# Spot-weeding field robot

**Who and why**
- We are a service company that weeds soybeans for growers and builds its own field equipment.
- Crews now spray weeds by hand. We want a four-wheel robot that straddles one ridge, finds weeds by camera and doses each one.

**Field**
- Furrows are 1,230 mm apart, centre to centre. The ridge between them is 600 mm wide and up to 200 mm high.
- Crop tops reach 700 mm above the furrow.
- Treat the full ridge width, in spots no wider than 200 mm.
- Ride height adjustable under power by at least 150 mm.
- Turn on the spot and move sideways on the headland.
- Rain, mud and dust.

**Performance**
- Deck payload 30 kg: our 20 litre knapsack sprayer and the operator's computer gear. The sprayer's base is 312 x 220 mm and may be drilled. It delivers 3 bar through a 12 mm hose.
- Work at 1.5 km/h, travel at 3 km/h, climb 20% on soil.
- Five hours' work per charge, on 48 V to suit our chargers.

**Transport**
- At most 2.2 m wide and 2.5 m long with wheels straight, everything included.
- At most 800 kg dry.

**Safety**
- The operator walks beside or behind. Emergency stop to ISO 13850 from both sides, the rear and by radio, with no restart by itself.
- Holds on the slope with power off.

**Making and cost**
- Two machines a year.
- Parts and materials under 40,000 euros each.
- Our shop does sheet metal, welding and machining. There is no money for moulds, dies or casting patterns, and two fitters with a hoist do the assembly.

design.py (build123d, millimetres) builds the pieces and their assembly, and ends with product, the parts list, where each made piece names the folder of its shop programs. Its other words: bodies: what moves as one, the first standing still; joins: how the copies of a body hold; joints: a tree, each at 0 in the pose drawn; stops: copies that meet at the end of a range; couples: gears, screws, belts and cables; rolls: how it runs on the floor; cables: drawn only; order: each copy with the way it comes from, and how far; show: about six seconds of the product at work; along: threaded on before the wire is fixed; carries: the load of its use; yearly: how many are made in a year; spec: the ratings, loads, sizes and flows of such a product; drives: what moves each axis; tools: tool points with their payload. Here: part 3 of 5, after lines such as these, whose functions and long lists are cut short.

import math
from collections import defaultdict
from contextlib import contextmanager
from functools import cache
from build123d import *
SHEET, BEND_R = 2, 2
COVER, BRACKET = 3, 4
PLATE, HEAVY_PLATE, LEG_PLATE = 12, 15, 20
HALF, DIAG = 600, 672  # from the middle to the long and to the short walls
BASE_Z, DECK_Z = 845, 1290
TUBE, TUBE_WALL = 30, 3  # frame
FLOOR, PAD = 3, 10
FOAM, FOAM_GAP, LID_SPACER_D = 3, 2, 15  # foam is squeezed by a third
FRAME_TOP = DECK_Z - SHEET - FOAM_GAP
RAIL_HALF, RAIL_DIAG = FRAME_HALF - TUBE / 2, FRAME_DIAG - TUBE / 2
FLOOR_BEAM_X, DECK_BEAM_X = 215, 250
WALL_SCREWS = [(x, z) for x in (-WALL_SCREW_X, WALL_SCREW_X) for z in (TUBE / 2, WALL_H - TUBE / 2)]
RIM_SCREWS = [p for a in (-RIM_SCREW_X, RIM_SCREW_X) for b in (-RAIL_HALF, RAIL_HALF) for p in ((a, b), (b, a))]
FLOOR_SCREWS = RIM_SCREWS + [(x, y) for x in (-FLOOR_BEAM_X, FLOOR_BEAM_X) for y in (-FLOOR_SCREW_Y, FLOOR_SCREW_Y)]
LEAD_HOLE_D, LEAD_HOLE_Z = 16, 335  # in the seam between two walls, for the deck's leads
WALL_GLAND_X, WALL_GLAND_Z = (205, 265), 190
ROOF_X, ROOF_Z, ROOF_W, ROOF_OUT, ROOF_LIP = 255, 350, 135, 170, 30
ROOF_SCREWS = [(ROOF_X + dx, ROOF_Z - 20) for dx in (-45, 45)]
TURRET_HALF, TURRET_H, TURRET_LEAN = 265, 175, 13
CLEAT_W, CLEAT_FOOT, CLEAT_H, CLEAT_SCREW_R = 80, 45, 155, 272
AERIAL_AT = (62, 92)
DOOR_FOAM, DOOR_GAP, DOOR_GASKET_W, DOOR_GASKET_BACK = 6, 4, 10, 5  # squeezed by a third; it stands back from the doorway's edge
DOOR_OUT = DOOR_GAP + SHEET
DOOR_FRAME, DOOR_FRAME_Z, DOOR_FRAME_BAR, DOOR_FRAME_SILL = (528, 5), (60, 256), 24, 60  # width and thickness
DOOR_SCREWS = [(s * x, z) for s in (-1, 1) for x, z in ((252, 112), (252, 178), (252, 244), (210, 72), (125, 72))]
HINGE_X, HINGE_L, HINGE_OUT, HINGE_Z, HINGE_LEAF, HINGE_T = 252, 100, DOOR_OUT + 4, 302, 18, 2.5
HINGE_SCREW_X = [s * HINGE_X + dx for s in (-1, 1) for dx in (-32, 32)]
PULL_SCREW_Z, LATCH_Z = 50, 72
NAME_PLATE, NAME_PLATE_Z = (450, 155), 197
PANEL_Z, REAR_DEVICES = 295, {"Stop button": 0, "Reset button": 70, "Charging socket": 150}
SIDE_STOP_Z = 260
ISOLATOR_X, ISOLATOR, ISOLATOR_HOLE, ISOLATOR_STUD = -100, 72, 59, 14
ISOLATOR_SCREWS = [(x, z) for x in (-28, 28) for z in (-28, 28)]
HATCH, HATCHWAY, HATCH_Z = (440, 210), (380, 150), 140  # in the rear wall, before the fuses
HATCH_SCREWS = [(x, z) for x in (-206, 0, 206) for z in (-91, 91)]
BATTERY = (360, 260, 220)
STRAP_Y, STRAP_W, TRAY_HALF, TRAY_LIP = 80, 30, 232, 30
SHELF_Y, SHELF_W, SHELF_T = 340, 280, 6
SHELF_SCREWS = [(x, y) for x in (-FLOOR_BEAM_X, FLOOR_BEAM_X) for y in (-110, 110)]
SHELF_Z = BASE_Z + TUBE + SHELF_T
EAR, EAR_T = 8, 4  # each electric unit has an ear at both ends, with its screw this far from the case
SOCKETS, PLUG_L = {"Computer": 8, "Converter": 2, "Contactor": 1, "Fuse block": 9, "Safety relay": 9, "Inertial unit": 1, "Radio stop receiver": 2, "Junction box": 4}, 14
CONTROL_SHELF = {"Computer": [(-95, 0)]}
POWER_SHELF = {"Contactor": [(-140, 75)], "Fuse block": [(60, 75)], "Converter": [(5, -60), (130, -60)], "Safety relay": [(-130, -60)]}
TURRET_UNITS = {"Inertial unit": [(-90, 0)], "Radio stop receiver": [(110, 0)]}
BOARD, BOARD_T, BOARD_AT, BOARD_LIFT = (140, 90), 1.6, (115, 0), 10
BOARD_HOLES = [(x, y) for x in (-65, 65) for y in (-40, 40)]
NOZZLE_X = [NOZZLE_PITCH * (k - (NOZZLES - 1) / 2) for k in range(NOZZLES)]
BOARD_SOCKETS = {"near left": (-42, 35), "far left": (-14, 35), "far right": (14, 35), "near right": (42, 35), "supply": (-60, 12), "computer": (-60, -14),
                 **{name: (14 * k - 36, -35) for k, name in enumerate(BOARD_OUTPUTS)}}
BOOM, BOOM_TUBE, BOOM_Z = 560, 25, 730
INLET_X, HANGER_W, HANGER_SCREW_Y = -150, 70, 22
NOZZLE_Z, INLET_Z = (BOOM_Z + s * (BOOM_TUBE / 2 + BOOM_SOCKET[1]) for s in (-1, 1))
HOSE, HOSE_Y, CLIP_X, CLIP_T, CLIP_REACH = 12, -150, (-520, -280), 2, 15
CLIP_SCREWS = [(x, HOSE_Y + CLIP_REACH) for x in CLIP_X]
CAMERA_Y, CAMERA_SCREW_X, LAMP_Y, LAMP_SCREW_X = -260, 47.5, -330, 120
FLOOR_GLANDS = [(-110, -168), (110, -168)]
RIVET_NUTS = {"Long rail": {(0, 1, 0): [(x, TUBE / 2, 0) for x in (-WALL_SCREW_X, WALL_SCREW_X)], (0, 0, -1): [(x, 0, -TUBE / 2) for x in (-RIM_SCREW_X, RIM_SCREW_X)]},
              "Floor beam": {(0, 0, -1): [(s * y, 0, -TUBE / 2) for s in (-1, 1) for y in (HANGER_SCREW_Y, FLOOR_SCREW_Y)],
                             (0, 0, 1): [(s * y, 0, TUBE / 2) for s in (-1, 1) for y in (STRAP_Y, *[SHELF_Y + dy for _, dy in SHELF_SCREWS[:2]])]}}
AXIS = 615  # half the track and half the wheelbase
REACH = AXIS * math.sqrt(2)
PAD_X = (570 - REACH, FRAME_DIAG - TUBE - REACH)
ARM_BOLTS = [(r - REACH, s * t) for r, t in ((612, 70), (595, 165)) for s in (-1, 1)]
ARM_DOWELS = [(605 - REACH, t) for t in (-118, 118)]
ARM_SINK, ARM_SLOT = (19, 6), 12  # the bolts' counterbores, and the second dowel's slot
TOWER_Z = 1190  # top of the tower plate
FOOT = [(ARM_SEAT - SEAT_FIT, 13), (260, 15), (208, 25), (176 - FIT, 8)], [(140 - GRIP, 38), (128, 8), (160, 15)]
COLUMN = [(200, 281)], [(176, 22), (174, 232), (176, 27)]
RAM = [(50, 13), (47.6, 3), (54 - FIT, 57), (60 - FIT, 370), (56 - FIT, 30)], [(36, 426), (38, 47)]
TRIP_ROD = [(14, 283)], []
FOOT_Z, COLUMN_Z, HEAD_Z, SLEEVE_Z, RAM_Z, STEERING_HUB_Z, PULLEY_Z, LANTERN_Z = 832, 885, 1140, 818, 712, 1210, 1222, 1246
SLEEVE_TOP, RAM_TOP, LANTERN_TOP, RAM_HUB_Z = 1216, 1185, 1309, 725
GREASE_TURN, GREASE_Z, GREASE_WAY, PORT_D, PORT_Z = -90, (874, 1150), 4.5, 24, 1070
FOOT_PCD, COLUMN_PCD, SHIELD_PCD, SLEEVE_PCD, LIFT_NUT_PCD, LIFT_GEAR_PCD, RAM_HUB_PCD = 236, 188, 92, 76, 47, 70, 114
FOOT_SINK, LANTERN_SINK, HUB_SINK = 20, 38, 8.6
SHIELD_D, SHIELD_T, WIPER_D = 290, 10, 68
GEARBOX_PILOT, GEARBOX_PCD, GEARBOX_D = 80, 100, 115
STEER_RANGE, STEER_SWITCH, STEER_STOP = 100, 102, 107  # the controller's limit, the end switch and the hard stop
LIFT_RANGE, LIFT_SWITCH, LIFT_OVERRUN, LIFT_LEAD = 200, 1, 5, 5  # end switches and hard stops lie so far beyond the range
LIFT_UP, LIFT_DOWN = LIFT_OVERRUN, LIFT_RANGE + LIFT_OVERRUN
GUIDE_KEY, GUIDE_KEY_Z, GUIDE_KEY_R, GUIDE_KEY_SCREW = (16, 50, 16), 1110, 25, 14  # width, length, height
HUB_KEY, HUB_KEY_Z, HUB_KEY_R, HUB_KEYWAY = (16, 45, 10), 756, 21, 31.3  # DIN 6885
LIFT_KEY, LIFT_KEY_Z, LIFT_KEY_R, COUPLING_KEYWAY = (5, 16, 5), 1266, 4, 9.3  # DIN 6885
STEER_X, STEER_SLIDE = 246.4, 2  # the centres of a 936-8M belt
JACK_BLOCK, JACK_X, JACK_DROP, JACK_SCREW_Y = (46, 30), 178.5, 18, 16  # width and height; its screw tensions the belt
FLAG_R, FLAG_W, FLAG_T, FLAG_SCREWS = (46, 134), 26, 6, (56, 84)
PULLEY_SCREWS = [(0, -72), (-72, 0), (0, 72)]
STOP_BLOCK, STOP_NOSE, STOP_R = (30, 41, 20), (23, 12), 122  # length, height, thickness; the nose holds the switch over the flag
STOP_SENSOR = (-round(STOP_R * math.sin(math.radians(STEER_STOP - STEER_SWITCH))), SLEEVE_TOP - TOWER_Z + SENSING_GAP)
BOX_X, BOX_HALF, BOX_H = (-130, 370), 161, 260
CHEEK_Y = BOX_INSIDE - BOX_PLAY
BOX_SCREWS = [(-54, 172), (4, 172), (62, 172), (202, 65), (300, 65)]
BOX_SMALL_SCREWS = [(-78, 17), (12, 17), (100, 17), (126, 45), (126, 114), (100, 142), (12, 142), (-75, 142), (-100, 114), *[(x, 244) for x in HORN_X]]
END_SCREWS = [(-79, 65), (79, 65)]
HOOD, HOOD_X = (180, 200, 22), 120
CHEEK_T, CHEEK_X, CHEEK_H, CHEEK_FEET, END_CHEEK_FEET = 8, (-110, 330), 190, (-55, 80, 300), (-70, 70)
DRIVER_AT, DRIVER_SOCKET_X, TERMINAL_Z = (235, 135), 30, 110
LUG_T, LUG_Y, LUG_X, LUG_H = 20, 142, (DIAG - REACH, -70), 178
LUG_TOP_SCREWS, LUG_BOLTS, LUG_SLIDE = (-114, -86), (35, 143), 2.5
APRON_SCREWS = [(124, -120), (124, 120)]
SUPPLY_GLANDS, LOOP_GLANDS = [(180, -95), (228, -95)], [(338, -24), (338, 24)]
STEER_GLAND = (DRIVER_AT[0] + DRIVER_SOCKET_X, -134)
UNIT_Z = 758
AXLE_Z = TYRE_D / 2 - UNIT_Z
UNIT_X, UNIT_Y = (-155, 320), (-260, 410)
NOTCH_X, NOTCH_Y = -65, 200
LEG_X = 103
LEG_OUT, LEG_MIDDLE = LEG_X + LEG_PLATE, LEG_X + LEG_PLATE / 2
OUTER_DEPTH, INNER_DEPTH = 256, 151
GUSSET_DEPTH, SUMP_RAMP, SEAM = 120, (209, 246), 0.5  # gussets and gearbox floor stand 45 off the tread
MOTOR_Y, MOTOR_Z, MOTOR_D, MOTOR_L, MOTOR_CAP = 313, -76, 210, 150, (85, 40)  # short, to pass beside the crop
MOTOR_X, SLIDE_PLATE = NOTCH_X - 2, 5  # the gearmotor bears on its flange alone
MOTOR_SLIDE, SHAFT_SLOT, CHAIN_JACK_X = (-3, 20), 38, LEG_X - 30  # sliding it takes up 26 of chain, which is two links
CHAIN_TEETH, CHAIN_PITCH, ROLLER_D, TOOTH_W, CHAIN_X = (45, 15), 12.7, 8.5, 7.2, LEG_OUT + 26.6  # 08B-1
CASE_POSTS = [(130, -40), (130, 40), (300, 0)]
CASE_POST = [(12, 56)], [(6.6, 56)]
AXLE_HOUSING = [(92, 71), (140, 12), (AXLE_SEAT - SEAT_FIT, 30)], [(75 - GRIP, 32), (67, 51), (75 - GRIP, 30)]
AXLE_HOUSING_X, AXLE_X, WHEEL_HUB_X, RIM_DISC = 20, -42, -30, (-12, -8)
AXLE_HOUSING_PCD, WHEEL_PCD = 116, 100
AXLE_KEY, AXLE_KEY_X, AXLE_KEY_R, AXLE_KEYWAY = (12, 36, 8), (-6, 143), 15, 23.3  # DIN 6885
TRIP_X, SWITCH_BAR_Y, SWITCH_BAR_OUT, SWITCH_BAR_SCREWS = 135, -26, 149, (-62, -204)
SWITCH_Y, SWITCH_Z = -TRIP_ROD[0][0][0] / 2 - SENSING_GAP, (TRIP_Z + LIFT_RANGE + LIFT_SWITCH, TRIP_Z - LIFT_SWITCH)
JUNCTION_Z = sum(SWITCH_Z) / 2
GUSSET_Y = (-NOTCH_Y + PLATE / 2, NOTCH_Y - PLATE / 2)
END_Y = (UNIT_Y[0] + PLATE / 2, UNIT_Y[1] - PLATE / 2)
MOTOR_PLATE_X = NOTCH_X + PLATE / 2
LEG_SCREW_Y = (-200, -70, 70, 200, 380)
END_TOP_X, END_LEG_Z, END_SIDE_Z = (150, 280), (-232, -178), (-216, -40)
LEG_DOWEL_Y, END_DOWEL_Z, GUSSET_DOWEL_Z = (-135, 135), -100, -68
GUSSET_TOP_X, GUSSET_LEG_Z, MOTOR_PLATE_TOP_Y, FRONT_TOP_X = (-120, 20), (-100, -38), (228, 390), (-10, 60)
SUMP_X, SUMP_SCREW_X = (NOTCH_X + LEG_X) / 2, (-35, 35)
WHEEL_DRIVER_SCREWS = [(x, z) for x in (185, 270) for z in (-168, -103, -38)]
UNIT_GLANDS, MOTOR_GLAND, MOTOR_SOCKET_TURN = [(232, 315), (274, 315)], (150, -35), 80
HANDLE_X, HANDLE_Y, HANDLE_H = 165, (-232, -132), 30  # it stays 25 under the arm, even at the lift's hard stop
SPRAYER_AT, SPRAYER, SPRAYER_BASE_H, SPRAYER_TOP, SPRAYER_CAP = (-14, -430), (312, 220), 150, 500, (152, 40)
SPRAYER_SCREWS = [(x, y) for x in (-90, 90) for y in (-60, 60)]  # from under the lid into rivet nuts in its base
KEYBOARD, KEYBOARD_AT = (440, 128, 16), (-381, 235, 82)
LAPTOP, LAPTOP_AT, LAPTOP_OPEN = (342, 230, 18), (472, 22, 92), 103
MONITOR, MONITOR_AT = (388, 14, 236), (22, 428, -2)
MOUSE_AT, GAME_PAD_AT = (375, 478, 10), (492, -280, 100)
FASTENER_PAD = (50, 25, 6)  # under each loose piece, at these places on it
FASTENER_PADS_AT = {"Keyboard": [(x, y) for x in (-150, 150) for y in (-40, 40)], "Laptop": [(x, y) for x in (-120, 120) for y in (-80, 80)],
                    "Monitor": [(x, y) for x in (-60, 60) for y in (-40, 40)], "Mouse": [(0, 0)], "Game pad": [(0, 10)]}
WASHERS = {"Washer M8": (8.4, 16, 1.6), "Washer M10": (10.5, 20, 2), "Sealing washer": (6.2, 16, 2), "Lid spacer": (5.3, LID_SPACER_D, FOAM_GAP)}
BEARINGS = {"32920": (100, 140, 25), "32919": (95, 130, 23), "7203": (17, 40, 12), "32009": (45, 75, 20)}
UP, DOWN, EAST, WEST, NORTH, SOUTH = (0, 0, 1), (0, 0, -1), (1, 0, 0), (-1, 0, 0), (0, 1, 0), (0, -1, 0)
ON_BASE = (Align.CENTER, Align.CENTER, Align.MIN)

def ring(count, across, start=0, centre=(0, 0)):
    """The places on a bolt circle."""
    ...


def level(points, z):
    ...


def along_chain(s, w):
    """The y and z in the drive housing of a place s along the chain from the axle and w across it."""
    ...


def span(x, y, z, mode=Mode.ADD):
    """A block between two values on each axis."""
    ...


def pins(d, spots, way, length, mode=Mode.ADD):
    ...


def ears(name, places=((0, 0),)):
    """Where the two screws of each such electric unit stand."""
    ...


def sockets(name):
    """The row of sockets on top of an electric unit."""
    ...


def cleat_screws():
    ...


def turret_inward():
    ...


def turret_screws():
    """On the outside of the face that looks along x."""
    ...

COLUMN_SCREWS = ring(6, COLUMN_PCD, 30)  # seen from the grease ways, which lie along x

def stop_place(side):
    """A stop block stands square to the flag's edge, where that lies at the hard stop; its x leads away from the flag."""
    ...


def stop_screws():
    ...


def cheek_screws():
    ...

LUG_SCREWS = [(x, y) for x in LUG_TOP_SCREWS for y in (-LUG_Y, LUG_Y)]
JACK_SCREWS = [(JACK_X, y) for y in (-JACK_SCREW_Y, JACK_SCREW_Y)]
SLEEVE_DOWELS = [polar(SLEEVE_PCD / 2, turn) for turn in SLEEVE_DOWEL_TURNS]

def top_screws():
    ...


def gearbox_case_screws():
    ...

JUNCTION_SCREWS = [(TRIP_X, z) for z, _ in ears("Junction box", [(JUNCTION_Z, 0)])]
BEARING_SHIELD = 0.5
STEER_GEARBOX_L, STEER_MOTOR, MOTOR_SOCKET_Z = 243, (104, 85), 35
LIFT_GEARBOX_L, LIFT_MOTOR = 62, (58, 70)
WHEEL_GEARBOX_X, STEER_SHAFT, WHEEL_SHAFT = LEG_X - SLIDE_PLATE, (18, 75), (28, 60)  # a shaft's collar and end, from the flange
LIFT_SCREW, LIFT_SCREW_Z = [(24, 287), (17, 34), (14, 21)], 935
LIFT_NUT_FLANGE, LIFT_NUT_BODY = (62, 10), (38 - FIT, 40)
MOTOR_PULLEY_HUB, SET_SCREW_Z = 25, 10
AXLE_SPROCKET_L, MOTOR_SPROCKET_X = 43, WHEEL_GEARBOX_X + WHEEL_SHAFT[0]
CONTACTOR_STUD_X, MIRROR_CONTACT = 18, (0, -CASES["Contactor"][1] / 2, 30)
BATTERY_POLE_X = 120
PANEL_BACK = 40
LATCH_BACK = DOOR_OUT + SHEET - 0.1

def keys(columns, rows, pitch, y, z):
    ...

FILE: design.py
@cache
def make_laptop():
    width, depth, height = LAPTOP
    with BuildPart() as laptop:
        with BuildSketch():
            RectangleRounded(width, depth, 8)
        extrude(amount=height)
        keys(17, 6, 18, 35, height)
        span((-55, 55), (-105, -35), (height - 1, height), Mode.SUBTRACT)
        with Locations(Pos(0, depth / 2 - 4, height - 4) * Rot(90 - LAPTOP_OPEN, 0, 0)):
            Box(width, 7, depth, align=ON_BASE)
    return laptop.part


@cache
def make_monitor():
    width, thick, height = MONITOR
    with BuildPart() as monitor:
        with BuildSketch():
            RectangleRounded(200, 130, 20)
        extrude(amount=6)
        span((-30, 30), (-thick / 2, thick / 2), (6, 12))
        span((-width / 2, width / 2), (-thick / 2, thick / 2), (10, 10 + height))
        span((8 - width / 2, width / 2 - 8), (thick / 2 - 1, thick / 2), (22, height + 2), Mode.SUBTRACT)
    return monitor.part


@cache
def make_mouse():
    with BuildPart() as mouse:
        with BuildSketch():
            SlotOverall(100, 60, rotation=90)
        extrude(amount=32)
        fillet(mouse.edges().group_by(Axis.Z)[-1], 22)
        pins(18, [(-3, 22, 26)], EAST, 6)
    return mouse.part


@cache
def make_game_pad():
    right = [(42, 42), (62, 34), (80, -42), (54, -56), (32, -20)]
    with BuildPart() as pad:
        with BuildSketch() as outline:
            Polygon(*right[::-1], *[(-x, y) for x, y in right], align=None)
            fillet(outline.vertices(), 13)
        extrude(amount=32)
        fillet(pad.edges().group_by(Axis.Z)[-1], 9)
        pins(18, [(x, -2, 32) for x in (-22, 22)], UP, 14)
        pins(8, level(ring(4, 18, 0, (44, 16)) + ring(4, 18, 0, (-44, 16)), 28), UP, 7)
    return pad.part


# ================================================================ Where each copy stands, and how it gets there
PLACES, BODIES, JOINS, STEPS, CABLES = defaultdict(list), defaultdict(list), [], [[]], []
BEND_DIAMETERS = 3.3
# Screws are set with thread-locker, the boom's threads and the screws under the turret with sealant, and the seams of walls and floor are caulked


class Station:
    """A frame of reference on one body of the robot. sx and sy of -1 mirror it into another corner."""

    def __init__(self, frame=Location(), body="chassis", sx=1, sy=1):
        self.frame, self.body, self.sx, self.sy = frame, body, sx, sy

    def on(self, body=None, at=Location()):
        return Station(self.frame * at, body or self.body, self.sx, self.sy)

    def flip(self, v):
        return Vector(self.sx * v.X, self.sy * v.Y, v.Z)

    def point(self, p):
        return [round(c, 3) for c in self.flip((self.frame * Pos(*p)).position)]

    def way(self, v):
        return [round(c, 6) for c in self.flip((self.frame * Pos(*v)).position - self.frame.position).normalized()]

    def copy(self, name, place=Location(), plate=False):
        """In a mirrored corner a plate is turned over; every other piece is symmetric about its own XZ plane."""
        at = Plane(self.frame * place)
        over = -1 if plate and self.sx * self.sy < 0 else 1
        PLACES[name].append(Plane(self.flip(at.origin), self.flip(at.x_dir), self.flip(at.z_dir) * over).location)
        BODIES[self.body].append(f"{name}-{len(PLACES[name])}")
        return BODIES[self.body][-1]

    def step(self, copies, way, travel):
        STEPS[-1].append({"put": list(copies), "from": self.way(way), "travel": travel} if STEPS[-1] else {"put": list(copies)})
        return copies

    def put(self, name, place=Location(), way=UP, travel=60, plate=False):
        return self.step([self.copy(name, place, plate)], way, travel)[0]

    def put_each(self, name, places, way=UP, travel=60, plate=False):
        return self.step([self.copy(name, place, plate) for place in places], way, travel)

    def by_moves(self, *moves):
        """What was put last comes round a corner: moves are (way, length), from its place outward."""
        STEPS[-1][-1] = {"put": STEPS[-1][-1]["put"], "path": [[c * length for c in self.way(way)] for way, length in moves]}

    def screws(self, name, spots, way, more=2, washer=None):
        """Screws that come from that way, with their heads, or their washers, on the spots."""
        if washer:
            self.nuts(washer, spots, way)
            spots = [Vector(p) + Vector(way) * WASHERS[washer][2] for p in spots]
        return self.put_each(name, [facing(p, way) for p in spots], way, int(name.rpartition("x")[2]) + more)

    def nuts(self, name, spots, way):
        return self.put_each(name, [facing(p, way) for p in spots], way, {"Panel nut": 45, "Rivet nut": 22, "Sprayer nut": 22}.get(name, 15))

    def wind(self, name, place):
        # The endless belt is slipped on with its small pulley, and the chain is closed by its connecting link
        STEPS[-1].append({"put": [self.copy(name, place)], "in_place": "wound"})
        return BODIES[self.body][-1]

    @contextmanager
    def aside(self, name, way, travel):
        """What is put meanwhile is built on the bench, and then comes from that way as one."""
        STEPS.append([])
        yield
        steps = STEPS.pop()
        STEPS[-1] += [{"group": name, "steps": steps}]
        self.step(["@" + name], way, travel)

    def run(self, corners, radius):
        """Points and directions of a cable that follows straight runs with round bends."""
        corners = [Vector(p) for p in corners]
        ways = [(b - a).normalized() for a, b in zip(corners, corners[1:])]
        marks = [(corners[0], ways[0])]
        for corner, before, after in zip(corners[1:], ways, ways[1:]):
            back = radius * math.tan(math.radians(before.get_angle(after)) / 2)
            marks += [(corner - before * back, before), (corner + after * back, after)]
        marks.append((corners[-1], ways[-1]))
        return [self.mark(p, way) for k, (p, way) in enumerate(marks) if not k or (p - marks[k - 1][0]).length > 1]

    def mark(self, p, way):
        return [self.body, self.point(p), self.way(way)]

    def lead(self, d, *corners, finish="black rubber"):
        cable(d, self.run(corners, BEND_DIAMETERS * d), finish)

    def hop(self, d, start, end, z, *via, finish="black rubber"):
        """A lead that rises from one socket to z, runs level and drops into another."""
        self.lead(d, start, *level([start[:2], *via, end[:2]], z), end, finish=finish)


def facing(p, way, x_dir=None):
    """Puts a piece's origin on p and its z along way; its x points up if it lies on its side."""
    way = Vector(way).normalized()
    return Plane(p, x_dir or (EAST if abs(way.Z) > 0.9 else Vector(UP) - way * way.Z), way).location


def across(x):
    """A plate that stands square to x, drawn in y and z."""
    return Plane.YZ.offset(x).location


def upright(y, z=0):
    """A plate that stands square to y, drawn in x and z."""
    return Plane((0, y, z), EAST, SOUTH).location


def join(kind, one, *others):
    # Bought seals, keys and dowels are drawn at their nominal size, without the oversize by which they press
    JOINS.extend([one, other, kind] for other in others)


def cable(d, through, finish="black rubber"):
    CABLES.append({"d": d, "finish": finish, "through": through})


def bearing(fixed, turning, name, place, way, travel):
    return fixed.step([fixed.copy(f"Bearing {name} outer ring", place), turning.copy(f"Bearing {name} inner ring", place)], way, travel)


chassis = Station()
deck = chassis.on(at=Pos(0, 0, DECK_Z))
rear_wall, left_wall, front_wall, right_wall = (chassis.on(at=Rot(0, 0, a) * Pos(0, HALF, BASE_Z)) for a in range(0, 360, 90))
control_shelf, power_shelf = (chassis.on(at=Pos(0, y, SHELF_Z)) for y in (-SHELF_Y, SHELF_Y))
CORNERS = {"near left": (-1, -1), "near right": (1, -1), "far right": (1, 1), "far left": (-1, 1)}
JOINTS, COUPLES, DRIVES, STOPS, WHEELS = [], [], [], [], []


def weld_frame():
    """MIG, in a jig."""
    def rails(z, over):
        made = [chassis.put("Short rail" if a % 90 else "Long rail", Rot(0, 0, a) * Pos(0, RAIL_DIAG if a % 90 else RAIL_HALF, z) * Rot(0, over, 0)) for a in range(0, 360, 45)]
        for k, rail in enumerate(made):
            join("weld", rail, made[k - 1])
        return made

    lower = rails(BASE_Z + TUBE / 2, 0)
    for k in (1, 3, 5, 7):
        join("weld", chassis.put("Arm pad", Rot(0, 0, 90 + 45 * k) * Pos(REACH, 0, BASE_Z)), lower[k - 1], lower[k], lower[(k + 1) % 8])  # from above
    for x in (-FLOOR_BEAM_X, FLOOR_BEAM_X):
        join("weld", chassis.put("Floor beam", Pos(x, 0, BASE_Z + TUBE / 2) * Rot(0, 0, 90)), lower[0], lower[4])
    posts = {k: chassis.put_each("Post", [Rot(0, 0, 45 * k) * facing((t, RAIL_DIAG, (BASE_Z + FRAME_TOP) / 2), NORTH) for t in (-LUG_Y, LUG_Y)]) for k in (1, 3, 5, 7)}
    with chassis.aside("upper ring", UP, 60):
        upper = rails(FRAME_TOP - TUBE / 2, 180)
        beams = chassis.put_each("Deck beam", [Pos(x, 0, FRAME_TOP - TUBE / 2) * Rot(0, 0, 90) for x in (-DECK_BEAM_X, DECK_BEAM_X)])
        for beam in beams:
            join("weld", beam, upper[0], upper[4])
        join("weld", chassis.put("Deck bar", Pos(0, SPRAYER_AT[1], FRAME_TOP - TUBE / 2)), *beams)
    for k, pair in posts.items():
        for post in pair:
            join("weld", post, lower[k], upper[k])
    for name, faces in RIVET_NUTS.items():  # once it is coated
        for k, place in enumerate(PLACES[name], 1):
            for way, spots in faces.items():
                join("crimp", f"{name}-{k}", *chassis.on(at=place).nuts("Rivet nut", spots, way))


def fit_floor():
    under = BASE_Z - FLOOR
    with chassis.aside("floor", DOWN, 80):
        chassis.put("Floor", Pos(0, 0, under))
        for name, x, y in (("Camera", CAMERA_SCREW_X, CAMERA_Y), ("Lamp", LAMP_SCREW_X, LAMP_Y)):
            chassis.put(name, Pos(0, y, under), DOWN)
            chassis.screws("Button screw M4x10", level([(-x, y), (x, y)], BASE_Z), UP)
        chassis.put_each("Cable gland", [facing(p, DOWN) for p in level(FLOOR_GLANDS, under)], DOWN)
        chassis.nuts("Gland nut", level(FLOOR_GLANDS, BASE_Z), UP)
        chassis.put_each("Hose clip", [Pos(x, HOSE_Y, under) for x in CLIP_X], DOWN)
        chassis.screws("Button screw M4x10", level(CLIP_SCREWS, under - CLIP_T), DOWN)
        chassis.nuts("Nut M4", level(CLIP_SCREWS, BASE_Z), UP)
    chassis.screws("Button screw M5x16", level(FLOOR_SCREWS, under), DOWN)
    with chassis.aside("boom", DOWN, 60):
        boom = chassis.put("Boom", Pos(0, 0, BOOM_Z))
        for a in (0, 180):
            end = chassis.on(at=Rot(0, 0, a))
            join("weld", boom, end.put("Boom hanger", Pos(FLOOR_BEAM_X, 0, under), EAST))  # TIG, all round
        join("weld", boom, *chassis.put_each("Boom socket", [Pos(x, 0, NOZZLE_Z) for x in NOZZLE_X], DOWN), chassis.put("Boom socket", facing((INLET_X, 0, INLET_Z), DOWN)))
        chassis.put_each("Nozzle valve", [Pos(x, 0, NOZZLE_Z) for x in NOZZLE_X], DOWN)
        chassis.put("Hose fitting", Pos(INLET_X, 0, INLET_Z))
    chassis.screws("Cap screw M5x20", [(x, y, under - BRACKET) for x in (-FLOOR_BEAM_X, FLOOR_BEAM_X) for y in (-HANGER_SCREW_Y, HANGER_SCREW_Y)], DOWN)


def on_wall(places, y):
    return [(x, y, z) for x, z in places]


def flat_on_wall(y, z=0):
    """A sheet that is drawn as seen from outside, with its back so far out from the wall."""
    return Plane((0, y, z), WEST, NORTH).location


def fit_panel_device(side, name, x, z):
    side.put(name, facing((x, 0, z), NORTH), NORTH)
    side.nuts("Panel nut", [(x, -SHEET, z)], SOUTH)


def fit_rear_wall():
    sheet, screws = rear_wall.put("Rear wall"), [(x, HATCH_Z + z) for x, z in HATCH_SCREWS]
    join("press", sheet, *rear_wall.nuts("Clinch nut", on_wall(screws, -SHEET), SOUTH))
    for name, x in REAR_DEVICES.items():
        fit_panel_device(rear_wall, name, x, PANEL_Z)
    rear_wall.put("Isolator", facing((ISOLATOR_X, 0, PANEL_Z), NORTH), SOUTH)
    rear_wall.screws("Button screw M5x10", [(ISOLATOR_X + x, 0, PANEL_Z + z) for x, z in ISOLATOR_SCREWS], NORTH)
    join("glue", sheet, rear_wall.put("Hatch gasket", flat_on_wall(0, HATCH_Z), NORTH))
    rear_wall.nuts("Lid spacer", on_wall(screws, 0), NORTH)
    rear_wall.put("Hatch", flat_on_wall(FOAM_GAP, HATCH_Z), NORTH)
    rear_wall.screws("Button screw M5x10", on_wall(screws, FOAM_GAP + SHEET), NORTH)


def fit_front_wall():
    door, latch = front_wall.on("door"), front_wall.on("latch")
    front_wall.put("Front wall")
    with door.aside("door", NORTH, 60):
        leaf = door.put("Door", flat_on_wall(DOOR_GAP))
        door.put("Door frame", flat_on_wall(DOOR_GAP - DOOR_FRAME[1]), SOUTH)
        door.screws("Button screw M4x8", on_wall(DOOR_SCREWS, DOOR_OUT), NORTH)
        join("glue", leaf, door.put("Name plate", flat_on_wall(DOOR_OUT, NAME_PLATE_Z), NORTH), door.put("Door gasket", flat_on_wall(DOOR_GAP - DOOR_FOAM), SOUTH))
        door.put_each("Door pull", [Pos(x, DOOR_OUT, PULL_SCREW_Z) for x in (-HINGE_X, HINGE_X)], NORTH)
        door.screws("Button screw M4x8", [(x, DOOR_GAP, PULL_SCREW_Z) for x in HINGE_SCREW_X], SOUTH)
        for x in (-HINGE_X, HINGE_X):
            at = Pos(x, HINGE_OUT, HINGE_Z)
            hinge = door.step([front_wall.copy("Fixed hinge leaf", at), door.copy("Door hinge leaf", at)], NORTH, 30)
        door.screws("Button screw M4x8", [(x, DOOR_OUT + HINGE_T, HINGE_Z - HINGE_LEAF) for x in HINGE_SCREW_X], NORTH)
        door.nuts("Nut M4", [(x, DOOR_GAP, HINGE_Z - HINGE_LEAF) for x in HINGE_SCREW_X], SOUTH)
    front_wall.screws("Button screw M4x8", [(x, HINGE_T, HINGE_Z + HINGE_LEAF) for x in HINGE_SCREW_X], NORTH)
    front_wall.nuts("Nut M4", [(x, -SHEET, HINGE_Z + HINGE_LEAF) for x in HINGE_SCREW_X], SOUTH)
    at = facing((0, DOOR_OUT, LATCH_Z), NORTH, EAST)
    pair = door.step([door.copy("Latch barrel", at), latch.copy("Latch handle", at)], NORTH, 30)
    door.nuts("Panel nut", [(0, DOOR_GAP, LATCH_Z)], SOUTH)
    latch.put("Latch cam", at, SOUTH, 20)
    latch.screws("Button screw M4x8", [(0, DOOR_OUT - LATCH_BACK - 2.1, LATCH_Z)], SOUTH)
    JOINTS.append({"name": "door", "type": "hinge", "on": "chassis", "moves": "door", "at": front_wall.point((HINGE_X, HINGE_OUT, HINGE_Z)), "axis": front_wall.way(EAST),
                   "range": [0, 170], "after": {"latch": 90}, "holds_by": hinge})
    JOINTS.append({"name": "latch", "type": "hinge", "on": "door", "moves": "latch", "at": front_wall.point((0, 0, LATCH_Z)), "axis": front_wall.way(NORTH), "range": [0, 90], "holds_by": pair})


def fit_walls():
    for name, side in (("left wall", left_wall), ("right wall", right_wall)):
        with side.aside(name, NORTH, 200):
            side.put("Side wall")
            glands, bolts = ([(s * x, z) for s in (-1, 1) for x, z in places] for places in ([(x, WALL_GLAND_Z) for x in WALL_GLAND_X], ROOF_SCREWS))
            side.put_each("Cable gland", [facing(p, NORTH) for p in on_wall(glands, 0)], NORTH)
            side.nuts("Gland nut", on_wall(glands, -SHEET), SOUTH)
            side.put_each("Cable roof", [Pos(x, 0, ROOF_Z) for x in (-ROOF_X, ROOF_X)], NORTH)
            side.screws("Button screw M5x10", on_wall(bolts, -SHEET), SOUTH)
            side.nuts("Nut M5", on_wall(bolts, SHEET), NORTH)
            fit_panel_device(side, "Stop button", 0, SIDE_STOP_Z)
    with rear_wall.aside("rear wall", NORTH, 200):
        fit_rear_wall()
    with front_wall.aside("front wall", NORTH, 200):
        fit_front_wall()
    for side in (rear_wall, left_wall, front_wall, right_wall):
        side.screws("Button screw M5x16", on_wall(WALL_SCREWS, 0), NORTH)
    for angle in range(45, 360, 90):
        chassis.on(at=Rot(0, 0, angle)).put("Grommet", facing((0, DIAG, BASE_Z + LEAD_HOLE_Z), NORTH), NORTH, 10)

def fit_electrics():
    top = BASE_Z + TUBE
    chassis.put("Battery tray", Pos(0, 0, top), UP, 450)
    with chassis.aside("battery", UP, 450):
        battery = chassis.put("Battery", Pos(0, 0, top + SHEET))
        join("glue", battery, *chassis.put_each("Battery pad", [Pos(0, y, top + SHEET + BATTERY[2]) for y in (-STRAP_Y, STRAP_Y)]))
    chassis.put_each("Battery strap", [Pos(0, y, top + SHEET) for y in (-STRAP_Y, STRAP_Y)], UP, 450)
    chassis.screws("Cap screw M5x16", [(x, y, top + 2 * SHEET) for x in (-FLOOR_BEAM_X, FLOOR_BEAM_X) for y in (-STRAP_Y, STRAP_Y)], UP)
    for name, rack, units in (("Control shelf", control_shelf, CONTROL_SHELF), ("Power shelf", power_shelf, POWER_SHELF)):
        with rack.aside(name.lower(), UP, 450):
            rack.put(name, Pos(0, 0, -SHELF_T))
            for unit, places in units.items():
                rack.put_each(unit, [Pos(*p) for p in places])
                rack.screws("Cap screw M4x10", level(ears(unit, places), EAR_T), UP)
            if rack is control_shelf:
                posts = [(BOARD_AT[0] + x, BOARD_AT[1] + y) for x, y in BOARD_HOLES]
                rack.put_each("Standoff", [Pos(*p) for p in posts])
                rack.put("Control board", Pos(*BOARD_AT, BOARD_LIFT))
                rack.screws("Cap screw M3x6", level(posts, BOARD_LIFT + BOARD_T), UP)
        if rack is control_shelf:  # it passes under the deck bar
            rack.by_moves((UP, 260), (NORTH, 150), (UP, 200))
        rack.screws("Cap screw M5x20", level(SHELF_SCREWS, 0), UP)


def build_column(name, tower, steer, ram, screw):
    """On the bench press, where the sleeve stands on its lower end. A tube pushes each cone onto it."""
    under, turned_tower = TOWER_Z - PLATE, tower.on(at=Rot(0, 0, GREASE_TURN))
    sleeve = steer.put("Steering sleeve", Pos(0, 0, SLEEVE_Z))
    join("press", sleeve, steer.put("Ram bush", Pos(0, 0, SLEEVE_Z), DOWN, 70))
    with tower.aside(f"{name} column foot", UP, 400):
        foot = turned_tower.put("Column foot", Pos(0, 0, FOOT_Z))
        lower_cup, lower_cone = bearing(tower, steer, "32920", Pos(0, 0, BASE_Z), DOWN, 50)
        turned_tower.put("Grease nipple", facing((FOOT[0][2][0] / 2, 0, GREASE_Z[0]), EAST), EAST, 10)
    join("press", foot, lower_cup, tower.put("Column seal", Pos(0, 0, FOOT_Z), DOWN, 40))
    join("press", ram.put("Ram", Pos(0, 0, RAM_Z), DOWN, 400), ram.put("Ram plug", Pos(0, 0, RAM_Z), DOWN, 20))
    ram.put("Guide ring", Pos(0, 0, RAM_TOP - RAM[0][-1][1]), UP, 90)
    key, key_top = ram.put("Guide key", facing((GUIDE_KEY_R, 0, GUIDE_KEY_Z), EAST), EAST, 40), GUIDE_KEY_R + GUIDE_KEY[2]
    ram.screws("Cap screw M5x16", [(key_top - 6, 0, GUIDE_KEY_Z + s * GUIDE_KEY_SCREW) for s in (-1, 1)], EAST)
    ram.put("Grease nipple", facing((key_top, 0, GUIDE_KEY_Z), EAST), EAST, 20)
    lead = ram.step([screw.copy("Lift screw", Pos(0, 0, LIFT_SCREW_Z)), ram.copy("Lift nut", Pos(0, 0, RAM_TOP - LIFT_NUT_BODY[1]))], UP, 300)
    ram.screws("Cap screw M4x20", level(ring(4, LIFT_NUT_PCD, 45), RAM_TOP + LIFT_NUT_FLANGE[1]), UP)
    column, skin = turned_tower.put("Column", Pos(0, 0, COLUMN_Z), UP, 450), COLUMN[0][0][0] / 2
    turned_tower.screws("Cap screw M6x35", level(COLUMN_SCREWS, BASE_Z + FOOT_SINK), DOWN)
    join("press", column, turned_tower.put("Port plug", facing((skin, 0, PORT_Z), WEST), EAST, 20))
    turned_tower.put("Angled grease nipple", facing((skin, 0, GREASE_Z[1]), EAST), EAST, 10)
    head = turned_tower.put("Column head", Pos(0, 0, HEAD_Z), UP, 160)
    cup, cone = bearing(tower, steer, "32919", facing((0, 0, under), DOWN), UP, 140)
    join("press", head, cup)
    steer.put("Bearing shield", Pos(0, 0, under), UP, 110)
    steer.put("Locknut KMK18", Pos(0, 0, under + BEARING_SHIELD), UP, 110)
    join("press", sleeve, lower_cone, cone, *steer.put_each("Dowel 6x24", [Pos(*p, SLEEVE_TOP - 12) for p in SLEEVE_DOWELS]))
    STOPS.extend({"joint": f"{name} lift", "at": end, "between": [key, sleeve]} for end in (-LIFT_UP, LIFT_DOWN))
    return lead


def fit_tower_plate(name, tower):
    under = TOWER_Z - PLATE
    tower.put("Tower plate", Pos(0, 0, TOWER_Z - PLATE / 2), plate=True)
    for side in (-1, 1):
        block, (x, z) = tower.on(at=Pos(0, 0, TOWER_Z) * stop_place(side)), STOP_SENSOR
        block.put("Stop block", Rot(90, 0, 0), plate=True)
        block.put("Proximity switch", Pos(x, 0, z), UP, 20)
        block.put("Sensor nut", Pos(x, 0, STOP_BLOCK[1]), UP, 30)
    tower.screws("Cap screw M5x20", level(stop_screws(), under), DOWN)
    tower.put_each("Cable gland", [facing(p, DOWN) for p in level(SUPPLY_GLANDS + LOOP_GLANDS, under)], DOWN)
    tower.put("Split gland", facing((*STEER_GLAND, under), DOWN), DOWN)
    tower.put("Jack block", Pos(0, 0, under) * across(JACK_X), DOWN, plate=True)
    tower.screws("Cap screw M6x25", level(JACK_SCREWS, TOWER_Z), UP)
    fit_jack_screw(f"{name} belt jack", tower, 30, (STEER_X - GEARBOX_D / 2, 0, under - JACK_DROP), (JACK_X - HEAVY_PLATE / 2, 0, under - JACK_DROP), WEST)
    fit_cheeks(name, tower.on(at=Pos(0, 0, TOWER_Z)))


def fit_jack_screw(name, station, length, tip, nut, way):
    """Its tip pushes a gearbox along its slots, and its nut locks it."""
    with station.aside(name, way, length):
        station.put(f"Hexagon screw M8x{length}", facing(Vector(tip) + Vector(way) * length, way))
        station.put("Nut M8", facing(nut, way), -Vector(way), length)


def fit_column(name, tower, steer, ram, screw):
    under = TOWER_Z - PLATE
    dowels = tower.put_each("Dowel 8x20", [Pos(*p, BASE_Z + PAD - 20) for p in ARM_DOWELS], DOWN, 30)
    for dowel in dowels:
        join("press", dowel, f"Arm pad-{(list(CORNERS).index(name) + 1) % 4 + 1}")
    tower.put("Arm", Pos(0, 0, BASE_Z - HEAVY_PLATE), DOWN)
    tower.screws("Button screw M10x20", level(ARM_BOLTS, BASE_Z - HEAVY_PLATE + ARM_SINK[1]), DOWN)
    with tower.aside(f"{name} column", UP, 160):
        lead = build_column(name, tower, steer, ram, screw)
    tower.screws("Cap screw M8x30", level(ring(8, FOOT_PCD, 22.5), BASE_Z + HEAVY_PLATE), UP)
    shield = steer.on(at=Rot(0, 0, -45) * Pos(0, 0, SLEEVE_Z - SHIELD_T))
    with shield.aside(f"{name} mud shield", DOWN, 130):
        join("press", shield.put("Mud shield"), shield.put("Ram wiper", facing((0, 0, 8), DOWN), DOWN, 20))
        shield.put("Trip rod", Pos(TRIP_X, 0, -TRIP_ROD[0][0][1]), DOWN, 20)
        shield.screws("Button screw M8x20", [(TRIP_X, 0, SHIELD_T)], UP)
    shield.screws("Countersunk screw M6x20", level(ring(4, SHIELD_PCD, 45), 0), DOWN)
    tower.put_each("Brace lug", [Pos(LUG_X[0], 0) * upright(y, under) for y in (-LUG_Y, LUG_Y)], UP, 300, plate=True)
    bolts = [(PAD_X[1], y, under - down) for y in (-LUG_Y, LUG_Y) for down in LUG_BOLTS]
    tower.put_each("Post sleeve", [facing(p, EAST) for p in bolts], WEST, 30)
    tower.screws("Cap screw M8x50", bolts, WEST)
    with tower.aside(f"{name} tower plate", UP, 150):
        fit_tower_plate(name, tower)
    tower.screws("Cap screw M6x40", level(ring(6, COLUMN_PCD), TOWER_Z), UP)
    tower.screws("Cap screw M8x30", level(LUG_SCREWS, TOWER_Z), UP, washer="Washer M8")
    return lead


def fit_lift(name, tower, steer, ram, screw, lead):
    with tower.aside(f"{name} pulley", UP, 90):
        hub = steer.put("Steering hub", Pos(0, 0, STEERING_HUB_Z))
        pulley = steer.put("Steering pulley", Pos(0, 0, PULLEY_Z))
        steer.screws("Cap screw M8x20", level(PULLEY_SCREWS, SLEEVE_TOP), DOWN)
        steer.put("Steering flag", Pos(0, 0, SLEEVE_TOP - FLAG_T), DOWN)
        steer.screws("Cap screw M8x25", [(r, 0, SLEEVE_TOP - FLAG_T) for r in FLAG_SCREWS], DOWN)
    for k in (2, 1):
        outer, inner = bearing(steer, screw, "7203", Pos(0, 0, LANTERN_Z - k * BEARINGS["7203"][2]), UP, 70)
        join("press", hub, outer)
        join("press", lead[0], inner)
    screw.put("Locknut KMK3", Pos(0, 0, LANTERN_Z))
    join("press", lead[0], screw.put("Key 5x5x16", Pos(LIFT_KEY_R, 0, LIFT_KEY_Z), EAST, 8))
    coupling_z = LIFT_SCREW_Z + LIFT_SCREW[0][1] + LIFT_SCREW[1][1]
    screw.put("Lift coupling", Pos(0, 0, coupling_z))
    screw.screws("Set screw M4x6", [(-13, 0, coupling_z + 12)], WEST)
    steer.put("Lift lantern", Pos(0, 0, LANTERN_Z))
    steer.screws("Cap screw M6x70", level(ring(4, SLEEVE_PCD), LANTERN_TOP - LANTERN_SINK), UP)
    at = Pos(0, 0, LANTERN_TOP)
    _, motor, shaft = steer.step([steer.copy("Lift motor", at * Pos(0, 0, LIFT_GEARBOX_L)), steer.copy("Lift gearbox", at), screw.copy("Lift gearbox shaft", at)], UP, 60)
    steer.screws("Cap screw M5x16", level(ring(4, LIFT_GEAR_PCD, 45), LANTERN_TOP + 6), UP)
    axis = {"at": tower.point((0, 0, RAM_TOP))}
    JOINTS.append({"name": f"{name} steer", "type": "hinge", "on": "chassis", "moves": steer.body, **axis, "axis": UP, "range": [-STEER_RANGE, STEER_RANGE]})
    JOINTS.append({"name": f"{name} lift", "type": "slide", "on": steer.body, "moves": ram.body, **axis, "axis": DOWN, "range": [0, LIFT_RANGE]})
    JOINTS.append({"name": screw.body, "type": "hinge", "on": steer.body, "moves": screw.body, "at": tower.point((0, 0, LANTERN_Z)), "axis": UP})
    COUPLES.append({"follows": screw.body, "drive": f"{name} lift", "ratio": 360 / LIFT_LEAD, "between": lead, "unit": True})
    # 0.48 N m x 16 x 0.92 on a screw of 33% efficiency
    DRIVES.append({"joint": f"{name} lift", "by": [motor, shaft], "rated": 2800, "peak": 4000, "speed": 15})
    return pulley


def fit_steering_drive(name, tower, pinion, pulley):
    under = TOWER_Z - PLATE
    at = Pos(STEER_X, 0, under) * Rot(0, 0, 180)
    _, motor, shaft = tower.step([tower.copy("Steering motor", at * Pos(0, 0, -STEER_GEARBOX_L) * Rot(0, 0, 90)), tower.copy("Steering gearbox", at), pinion.copy("Steering gearbox shaft", at)], DOWN, 85)
    tower.screws("Cap screw M10x30", level(ring(4, GEARBOX_PCD, 45, (STEER_X, 0)), TOWER_Z), UP, washer="Washer M10")
    small = pinion.put("Motor pulley", at * Pos(0, 0, STEER_SHAFT[0]), UP, 70)
    pinion.screws("Set screw M6x10", [(STEER_X + 22.5, 0, under + STEER_SHAFT[0] + SET_SCREW_Z)], EAST)
    belt = tower.wind("Steering belt", Pos(0, 0, PULLEY_Z + 2))
    JOINTS.append({"name": pinion.body, "type": "hinge", "on": "chassis", "moves": pinion.body, "at": tower.point((STEER_X, 0, under)), "axis": UP})
    COUPLES.append({"follows": pinion.body, "drive": f"{name} steer", "between": [small, pulley], "belt": belt})
    # 0.64 N m x 64 x 80 / 26 x 0.85
    DRIVES.append({"joint": f"{name} steer", "by": [motor, shaft], "rated": 105, "peak": 200, "speed": 90, "brake": True})


def fit_cheeks(name, box):
    for s in (-1, 1):
        inner = s * (CHEEK_Y - CHEEK_T)
        with box.aside(f"{name} {'lift' if s > 0 else 'steering'} driver", UP, 280):
            box.put("Cheek", upright(s * (CHEEK_Y - CHEEK_T / 2)), plate=True)
            box.put("Servo driver", facing((DRIVER_AT[0], inner, DRIVER_AT[1]), (0, -s, 0), EAST), (0, -s, 0))
            box.screws("Cap screw M4x10", [(x, inner - s * EAR_T, z) for x, z in ears("Servo driver", [DRIVER_AT])], (0, -s, 0))
    with box.aside(f"{name} terminals", UP, 250):
        inner = BOX_X[1] - SHEET - CHEEK_T
        box.put("End cheek", across(inner + CHEEK_T / 2), plate=True)
        box.put("Terminal block", facing((inner, 0, TERMINAL_Z), WEST, NORTH), WEST)
        box.screws("Cap screw M4x10", [(inner - EAR_T, y, z) for y, z in ears("Terminal block", [(0, TERMINAL_Z)])], WEST)
    box.screws("Cap screw M4x20", level(cheek_screws(), -PLATE), DOWN)
    box.put("Box apron", Pos(APRON_SCREWS[0][0], 0, -PLATE), DOWN, 80)
    box.screws("Button screw M5x10", level(APRON_SCREWS, -PLATE - SHEET), DOWN)


def fit_box(name, tower):
    box = tower.on(at=Pos(0, 0, TOWER_Z))
    with box.aside(f"{name} box", UP, 360):
        shell = box.put("Box shell")
        join("weld", shell, *[box.put("Box side", upright(s * (BOX_HALF - SHEET / 2)), (0, s, 0), plate=True) for s in (-1, 1)])  # TIG
        join("weld", shell, box.put("Box hood", Pos(HOOD_X, 0, BOX_H + HOOD[2])))
    for s in (-1, 1):
        box.screws("Button screw M5x10", [(x, s * BOX_HALF, z) for x, z in BOX_SCREWS], (0, s, 0))
        box.screws("Button screw M4x10", [(x, s * BOX_HALF, z) for x, z in BOX_SMALL_SCREWS], (0, s, 0))
    box.screws("Button screw M5x10", [(BOX_X[1], y, z) for y, z in END_SCREWS], EAST)


def fit_axle(name, unit, wheel):
    """The taper roller bearings stand back to back; the locknut draws sprocket, cones and spacer against the axle's collar."""
    on_axle = lambda x, way=EAST: facing((x, 0, AXLE_Z), way)
    shoulder, end = AXLE_HOUSING_X + AXLE_HOUSING[1][0][1], AXLE_HOUSING_X + sum(length for _, length in AXLE_HOUSING[0])
    with unit.aside(f"{name} axle", WEST, 90):
        housing = unit.put("Axle housing", on_axle(AXLE_HOUSING_X))
        first = bearing(unit, wheel, "32009", on_axle(shoulder - BEARINGS["32009"][2]), WEST, 40)
        join("press", housing, first[0], unit.put("Axle seal", on_axle(AXLE_HOUSING_X + 2), WEST, 20))
        axle = wheel.put("Axle", on_axle(AXLE_X), WEST, 170)
        wheel.put("Axle spacer", on_axle(shoulder), EAST, 130)
        second = bearing(unit, wheel, "32009", on_axle(LEG_OUT, WEST), EAST, 80)
        for x, way in zip(AXLE_KEY_X, (WEST, EAST)):
            join("press", axle, wheel.put("Key 12x8x36", on_axle(x) * Pos(AXLE_KEY_R, 0)))
            wheel.by_moves((UP, 6), (way, 70))
        join("press", housing, second[0], unit.put("Axle seal", on_axle(end, WEST), EAST, 60))
        join("press", axle, first[1], second[1])
    unit.screws("Cap screw M8x30", [(LEG_X - PLATE, y, z) for y, z in ring(6, AXLE_HOUSING_PCD, 90, (0, AXLE_Z))], WEST)
    sprocket = wheel.put("Axle sprocket", on_axle(LEG_OUT), EAST)
    wheel.put("Locknut KMK7", on_axle(LEG_OUT + AXLE_SPROCKET_L), EAST, 20)
    wheel.put("Wheel hub", on_axle(WHEEL_HUB_X), WEST, 70)
    wheel.put("Locknut KMK7", on_axle(WHEEL_HUB_X, WEST), WEST, 20)
    return sprocket


def on_switch_bar():
    """Where the junction box stands."""
    return facing((TRIP_X, SWITCH_BAR_Y - PLATE / 2, JUNCTION_Z), SOUTH)


def build_housing(name, unit, ram):
    """Each plate stands on a dowel in the leg plate while its screws are started."""
    leg = unit.put("Leg plate", across(LEG_MIDDLE), plate=True)
    join("press", leg, *unit.put_each("Dowel 6x24", [facing((LEG_OUT - 12, y, END_DOWEL_Z), EAST) for y in END_Y], EAST, 20),
         *unit.put_each("Dowel 6x24", [facing((LEG_X + 12, y, GUSSET_DOWEL_Z), WEST) for y in GUSSET_Y], WEST, 20),
         *unit.put_each("Dowel 8x20", [Pos(LEG_MIDDLE, y, -12) for y in LEG_DOWEL_Y], UP, 20))
    with unit.aside(f"{name} lift switches", EAST, 60):
        unit.put("Switch bar", upright(SWITCH_BAR_Y), plate=True)
        unit.put_each("Proximity switch", [facing((TRIP_X, SWITCH_Y, z), SOUTH) for z in SWITCH_Z], SOUTH, 30)
        unit.put_each("Sensor nut", [facing((TRIP_X, SWITCH_BAR_Y - PLATE / 2, z), SOUTH) for z in SWITCH_Z], SOUTH, 20)
        unit.put("Junction box", on_switch_bar(), SOUTH)
        unit.screws("Cap screw M4x10", [(x, SWITCH_BAR_Y - PLATE / 2 - EAR_T, z) for x, z in JUNCTION_SCREWS], SOUTH)
    unit.screws("Cap screw M6x40", [(SWITCH_BAR_OUT, SWITCH_BAR_Y, z) for z in SWITCH_BAR_SCREWS], EAST)
    unit.put("Split gland", facing((LEG_X, *MOTOR_GLAND), WEST), WEST)
    unit.put_each("Gusset", [upright(y) for y in GUSSET_Y], WEST, plate=True)
    unit.screws("Cap screw M6x35", [(LEG_OUT, y, z) for y in GUSSET_Y for z in GUSSET_LEG_Z], EAST)
    for plate, y in zip(("Rear end plate", "Front end plate"), END_Y):
        unit.put(plate, upright(y), EAST, plate=True)
    unit.screws("Button screw M6x35", [(LEG_X, y, z) for y in END_Y for z in END_LEG_Z], WEST)
    with unit.aside(f"{name} top plate", UP, 170):
        unit.put("Top plate", Pos(0, 0, PLATE / 2), plate=True)
        unit.put("Motor plate", across(MOTOR_PLATE_X), DOWN, plate=True)
        unit.screws("Button screw M6x25", level(gearbox_case_screws()[:2], PLATE), UP)
        unit.put("Gearbox front", upright(END_Y[1]), DOWN, plate=True)
        unit.screws("Button screw M6x25", level(gearbox_case_screws()[2:], PLATE), UP)
        ram.put("Ram hub", Pos(0, 0, RAM_HUB_Z))
        ram.screws("Cap screw M8x20", level(ring(6, RAM_HUB_PCD, 30), UNIT_Z + PLATE + HEAVY_PLATE - HUB_SINK), UP)
        unit.put("Pull handle", Pos(HANDLE_X, sum(HANDLE_Y) / 2, PLATE) * Rot(0, 0, 90))
        unit.screws("Button screw M5x20", [(HANDLE_X, y, 0) for y in HANDLE_Y], DOWN)
        unit.put_each("Cable gland", [Pos(*p, PLATE) for p in UNIT_GLANDS])
    unit.screws("Button screw M8x30", [(LEG_MIDDLE, y, PLATE) for y in LEG_SCREW_Y], UP)
    unit.screws("Button screw M6x25", level(top_screws(), PLATE), UP)
    unit.put("Gearbox floor", Pos(SUMP_X, 0) * Rot(0, 0, 90), WEST, 270)
    unit.screws("Button screw M5x10", [(SUMP_X, GUSSET_Y[1], -GUSSET_DEPTH - SHEET)] + [(SUMP_X + x, END_Y[1], -INNER_DEPTH - SHEET) for x in SUMP_SCREW_X], DOWN)


def fit_drive(name, unit, ram, wheel, drive):
    on_chain = lambda x: facing((x, 0, AXLE_Z), EAST, (0, MOTOR_Y, MOTOR_Z - AXLE_Z))
    on_motor = lambda x, way=EAST: facing((x, MOTOR_Y, MOTOR_Z), way)
    outer = UNIT_X[1]
    join("press", f"Ram-{len(PLACES['Ram'])}", ram.put("Key 16x10x45", Pos(HUB_KEY_R, 0, HUB_KEY_Z), EAST, 14))
    with unit.aside(f"{name} drive", DOWN, 280):
        build_housing(name, unit, ram)
        big = fit_axle(name, unit, wheel)
        with unit.aside(f"{name} wheel gearmotor", WEST, 320):
            _, _, motor, shaft = unit.step([unit.copy("Wheel motor", on_motor(MOTOR_X) * Rot(0, 0, MOTOR_SOCKET_TURN)), unit.copy("Encoder cap", on_motor(MOTOR_X - MOTOR_L, WEST)),
                                            unit.copy("Wheel gearbox", on_motor(WHEEL_GEARBOX_X)), drive.copy("Wheel gearbox shaft", on_motor(WHEEL_GEARBOX_X))], WEST, 0)
            unit.put("Slide plate", on_motor(WHEEL_GEARBOX_X), EAST, 70)
        # A spanner slackens these behind the chain.
        unit.screws("Hexagon screw M10x45", [(LEG_OUT, y, z) for y, z in ring(4, GEARBOX_PCD, 45, (MOTOR_Y, MOTOR_Z))], EAST, washer="Washer M10")
        small = drive.put("Motor sprocket", on_motor(MOTOR_SPROCKET_X), EAST, 40)
        drive.screws("Set screw M6x10", [(MOTOR_SPROCKET_X + SET_SCREW_Z - 2, MOTOR_Y, MOTOR_Z - 22.5)], DOWN)
        chain = unit.wind("Drive chain", on_chain(CHAIN_X))
        fit_jack_screw(f"{name} chain jack", unit, 100, (CHAIN_JACK_X, MOTOR_Y - GEARBOX_D / 2, MOTOR_Z), (CHAIN_JACK_X, NOTCH_Y - PLATE, MOTOR_Z), SOUTH)
        unit.put_each("Case post", [on_chain(LEG_OUT) * Pos(*p) for p in CASE_POSTS], EAST)
        case_x = LEG_OUT + CASE_POST[0][0][1] + SHEET
        unit.put("Chain case", on_chain(case_x), EAST)
        unit.screws("Cap screw M6x70", [(case_x, *along_chain(*p)) for p in CASE_POSTS], EAST)
        unit.put("Wheel driver", facing((sum(x for x, _ in WHEEL_DRIVER_SCREWS) / 6, UNIT_Y[1] - PLATE, WHEEL_DRIVER_SCREWS[1][1]), SOUTH), EAST, 160)
        unit.screws("Button screw M5x20", [(x, UNIT_Y[1], z) for x, z in WHEEL_DRIVER_SCREWS], NORTH)
        unit.put("Bottom cover", Pos(0, 0, -OUTER_DEPTH - COVER / 2), EAST, 220, plate=True)
        unit.screws("Button screw M5x10", [(x, y, -OUTER_DEPTH - COVER) for x in END_TOP_X for y in END_Y], DOWN)
        unit.put("Side cover", across(outer - COVER / 2), EAST, plate=True)
        unit.screws("Button screw M5x10", [(outer, y, z) for y in END_Y for z in END_SIDE_Z], EAST)
    ram.put("Locknut KMK10", facing((0, 0, RAM_HUB_Z), DOWN), DOWN, 140)
    centre = unit.point((0, 0, AXLE_Z))
    tyre, _ = wheel.step([chassis.on(wheel.body).copy("Tyre", facing(centre, EAST, DOWN)), wheel.copy("Rim", facing((0, 0, AXLE_Z), EAST))], WEST, 200)
    wheel.screws("Cap screw M10x20", [(RIM_DISC[0], y, z) for y, z in ring(4, WHEEL_PCD, 45, (0, AXLE_Z))], WEST, 130)
    JOINTS.append({"name": wheel.body, "type": "hinge", "on": unit.body, "moves": wheel.body, "at": centre, "axis": EAST})
    JOINTS.append({"name": drive.body, "type": "hinge", "on": unit.body, "moves": drive.body, "at": unit.point((LEG_X, MOTOR_Y, MOTOR_Z)), "axis": EAST})
    COUPLES.append({"follows": drive.body, "drive": wheel.body, "between": [small, big], "belt": chain})
    DRIVES.append({"joint": wheel.body, "by": [motor, shaft], "rated": 200, "peak": 300, "speed": 187, "brake": True})
    WHEELS.append([wheel.body, tyre])


def leg_stations(name):
    """The tower, whose x runs out along the arm, and the drive housing."""
    corner = Station(Pos(AXIS, AXIS), "chassis", *CORNERS[name])
    return corner.on(at=Rot(0, 0, 45)), corner.on(f"{name} leg", Pos(0, 0, UNIT_Z))


def fit_leg(name):
    tower, unit = leg_stations(name)
    steer, ram, screw = tower.on(f"{name} sleeve"), tower.on(unit.body), tower.on(f"{name} lift screw")
    lead = fit_column(name, tower, steer, ram, screw)
    pulley = fit_lift(name, tower, steer, ram, screw, lead)
    fit_steering_drive(name, tower, tower.on(f"{name} motor pulley"), pulley)
    fit_box(name, tower)
    fit_drive(name, unit, ram, unit.on(f"{name} wheel"), unit.on(f"{name} motor sprocket"))


def fit_deck():
    chassis.put("Lid gasket", Pos(0, 0, FRAME_TOP), UP, 200)
    chassis.put_each("Lid spacer", [Pos(*p, FRAME_TOP) for p in RIM_SCREWS])
    with deck.aside("lid", UP, 300):
        lid = deck.put("Lid")
        deck.put("Cable gland")
        deck.nuts("Gland nut", [(0, 0, -SHEET)], DOWN)
        for unit, places in TURRET_UNITS.items():
            deck.put_each(unit, [Pos(*p) for p in places])
            deck.screws("Button screw M4x8", level(ears(unit, places), -SHEET), DOWN)
        cleats = [deck.on(at=Rot(0, 0, a)) for a in range(45, 360, 90)]
        deck.put_each("Turret cleat", [Rot(0, 0, a) * Pos(CLEAT_SCREW_R, 0) for a in range(45, 360, 90)])
        deck.screws("Button screw M4x8", [(p.X, p.Y, -SHEET) for p in cleat_screws()], DOWN)
        join("glue", lid, deck.put("Turret gasket", travel=200))
        with deck.aside("turret", UP, 200):
            deck.put("Turret", Pos(0, 0, TURRET_H))
            deck.put("Aerial", Pos(*AERIAL_AT, TURRET_H))
            deck.nuts("Panel nut", [(*AERIAL_AT, TURRET_H - SHEET)], DOWN)
        for cleat in cleats:
            cleat.screws("Button screw M4x8", turret_screws(), -turret_inward())
        sprayer = deck.on(at=Pos(*SPRAYER_AT))
        with sprayer.aside("sprayer", UP, 60):
            base = sprayer.copy("Sprayer base")
            sprayer.step([base, sprayer.copy("Sprayer tank"), sprayer.copy("Sprayer cap", Pos(0, 0, SPRAYER_TOP + 2) * Rot(0, 0, 28)), sprayer.copy("Sprayer harness")], UP, 60)
            join("crimp", base, *sprayer.nuts("Sprayer nut", level(SPRAYER_SCREWS, 0), DOWN))
        sprayer.screws("Cap screw M6x16", level(SPRAYER_SCREWS, -SHEET), DOWN, washer="Sealing washer")  # they are reached through the door
    deck.screws("Button screw M5x16", level(RIM_SCREWS, 0), UP)
    for name, (x, y, angle) in (("Keyboard", KEYBOARD_AT), ("Laptop", LAPTOP_AT), ("Monitor", MONITOR_AT), ("Mouse", MOUSE_AT), ("Game pad", GAME_PAD_AT)):
        at = Pos(x, y) * Rot(0, 0, angle)
        pads = deck.put_each("Fastener pad", [at * Pos(*p) for p in FASTENER_PADS_AT[name]])
        join("glue", lid, *pads)
        join("glue", deck.put(name, at * Pos(0, 0, FASTENER_PAD[2])), *pads)  # the pads' halves part by hand


# ================================================================ Cables: d is the outside
RED = "#b8261e rubber"
LEG_CABLES = (16, 12)  # power 2 x 10 mm2; CAN, the sensors' 24 V and signals, and the drivers' enable
DECK_LEAD = 4


def socket(name, k, copy=0):
    """The back of the plug in one socket of an electric unit."""
    x, y, z = sockets(name)[k]
    return tuple((PLACES[name][copy] * Pos(x, y, z + PLUG_L)).position)


def board_socket(name):
    return tuple((PLACES["Control board"][0] * Pos(*BOARD_SOCKETS[name], BOARD_T)).position)


def rise(p, z):
    return [p, (p[0], p[1], z)]


def from_wall(side, x, z):
    """From the terminals of a device in a wall into the body."""
    return [side.point((x, -depth, z)) for depth in (PANEL_BACK, 100)]


def wire_body():
    top = BASE_Z + TUBE + SHEET + BATTERY[2] + PLUG_L
    plus, charge, minus = ((x, 0, top) for x in (-BATTERY_POLE_X, 0, BATTERY_POLE_X))
    x, y, z = socket("Contactor", 0)
    line, load = (x - CONTACTOR_STUD_X, y, z), (x + CONTACTOR_STUD_X, y, z)
    relay, rear = lambda k, z: rise(socket("Safety relay", k), z)[::-1], lambda name: from_wall(rear_wall, REAR_DEVICES[name], PANEL_Z)
    chassis.lead(10, *from_wall(rear_wall, ISOLATOR_X + ISOLATOR_STUD, PANEL_Z), *rise(plus, 1180)[::-1], finish=RED)
    chassis.lead(10, *from_wall(rear_wall, ISOLATOR_X - ISOLATOR_STUD, PANEL_Z), *rise(line, 1125)[::-1], finish=RED)
    chassis.hop(10, load, socket("Fuse block", 0), 995, finish=RED)
    chassis.hop(5, (line[0], y + 8, z - PLUG_L), socket("Fuse block", 1), 1015, (-130, 470), (-7, 470), finish=RED)  # the converters' feed, ahead of the contactor
    chassis.hop(10, minus, socket("Fuse block", 2), 1165, (120, 265))
    chassis.lead(9, *rear("Charging socket"), (110, 400, 1205), *rise(charge, 1205)[::-1])
    for k in (0, 1):
        chassis.hop(6, socket("Fuse block", 7 + k), socket("Converter", 0, k), 960 + 12 * k)
    chassis.lead(5, *from_wall(left_wall, 0, SIDE_STOP_Z), *relay(0, BASE_Z + SIDE_STOP_Z))
    chassis.lead(5, *from_wall(right_wall, 0, SIDE_STOP_Z), *level([(300, 225), (-105, 225)], BASE_Z + SIDE_STOP_Z), *relay(6, 1060))
    chassis.lead(5, *rear("Stop button"), *relay(3, 1115))
    chassis.lead(5, *rear("Reset button"), *relay(4, 1095))
    mirror_contact = [tuple((PLACES["Contactor"][0] * Pos(Vector(MIRROR_CONTACT) + Vector(SOUTH) * out)).position) for out in (PLUG_L, 50)]
    chassis.lead(4, *mirror_contact, (-175, 330, 1000), *relay(1, 1000))
    chassis.hop(4, socket("Safety relay", 2), socket("Contactor", 0), 1010)
    chassis.hop(5, socket("Converter", 1, 0), socket("Safety relay", 8), 1000)
    chassis.hop(6, socket("Converter", 1, 1), socket("Computer", 0), 1125, (165, 60), (-170, 45))
    chassis.hop(6, socket("Safety relay", 7), board_socket("supply"), 1140)
    chassis.hop(5, socket("Computer", 7), board_socket("computer"), 985)
    for unit, k, x, end in (("Inertial unit", 0, -4, socket("Computer", 4)), ("Radio stop receiver", 0, 4, socket("Safety relay", 5))):
        chassis.lead(5, *rise(socket(unit, k), DECK_Z + 70), (x, 0, DECK_Z + 70), (x, 0, 1220), *rise(end, 1220)[::-1])
    chassis.lead(3, *rise(socket("Radio stop receiver", 1), DECK_Z + 90), (*AERIAL_AT, DECK_Z + 90), (*AERIAL_AT, DECK_Z + TURRET_H - PANEL_BACK))
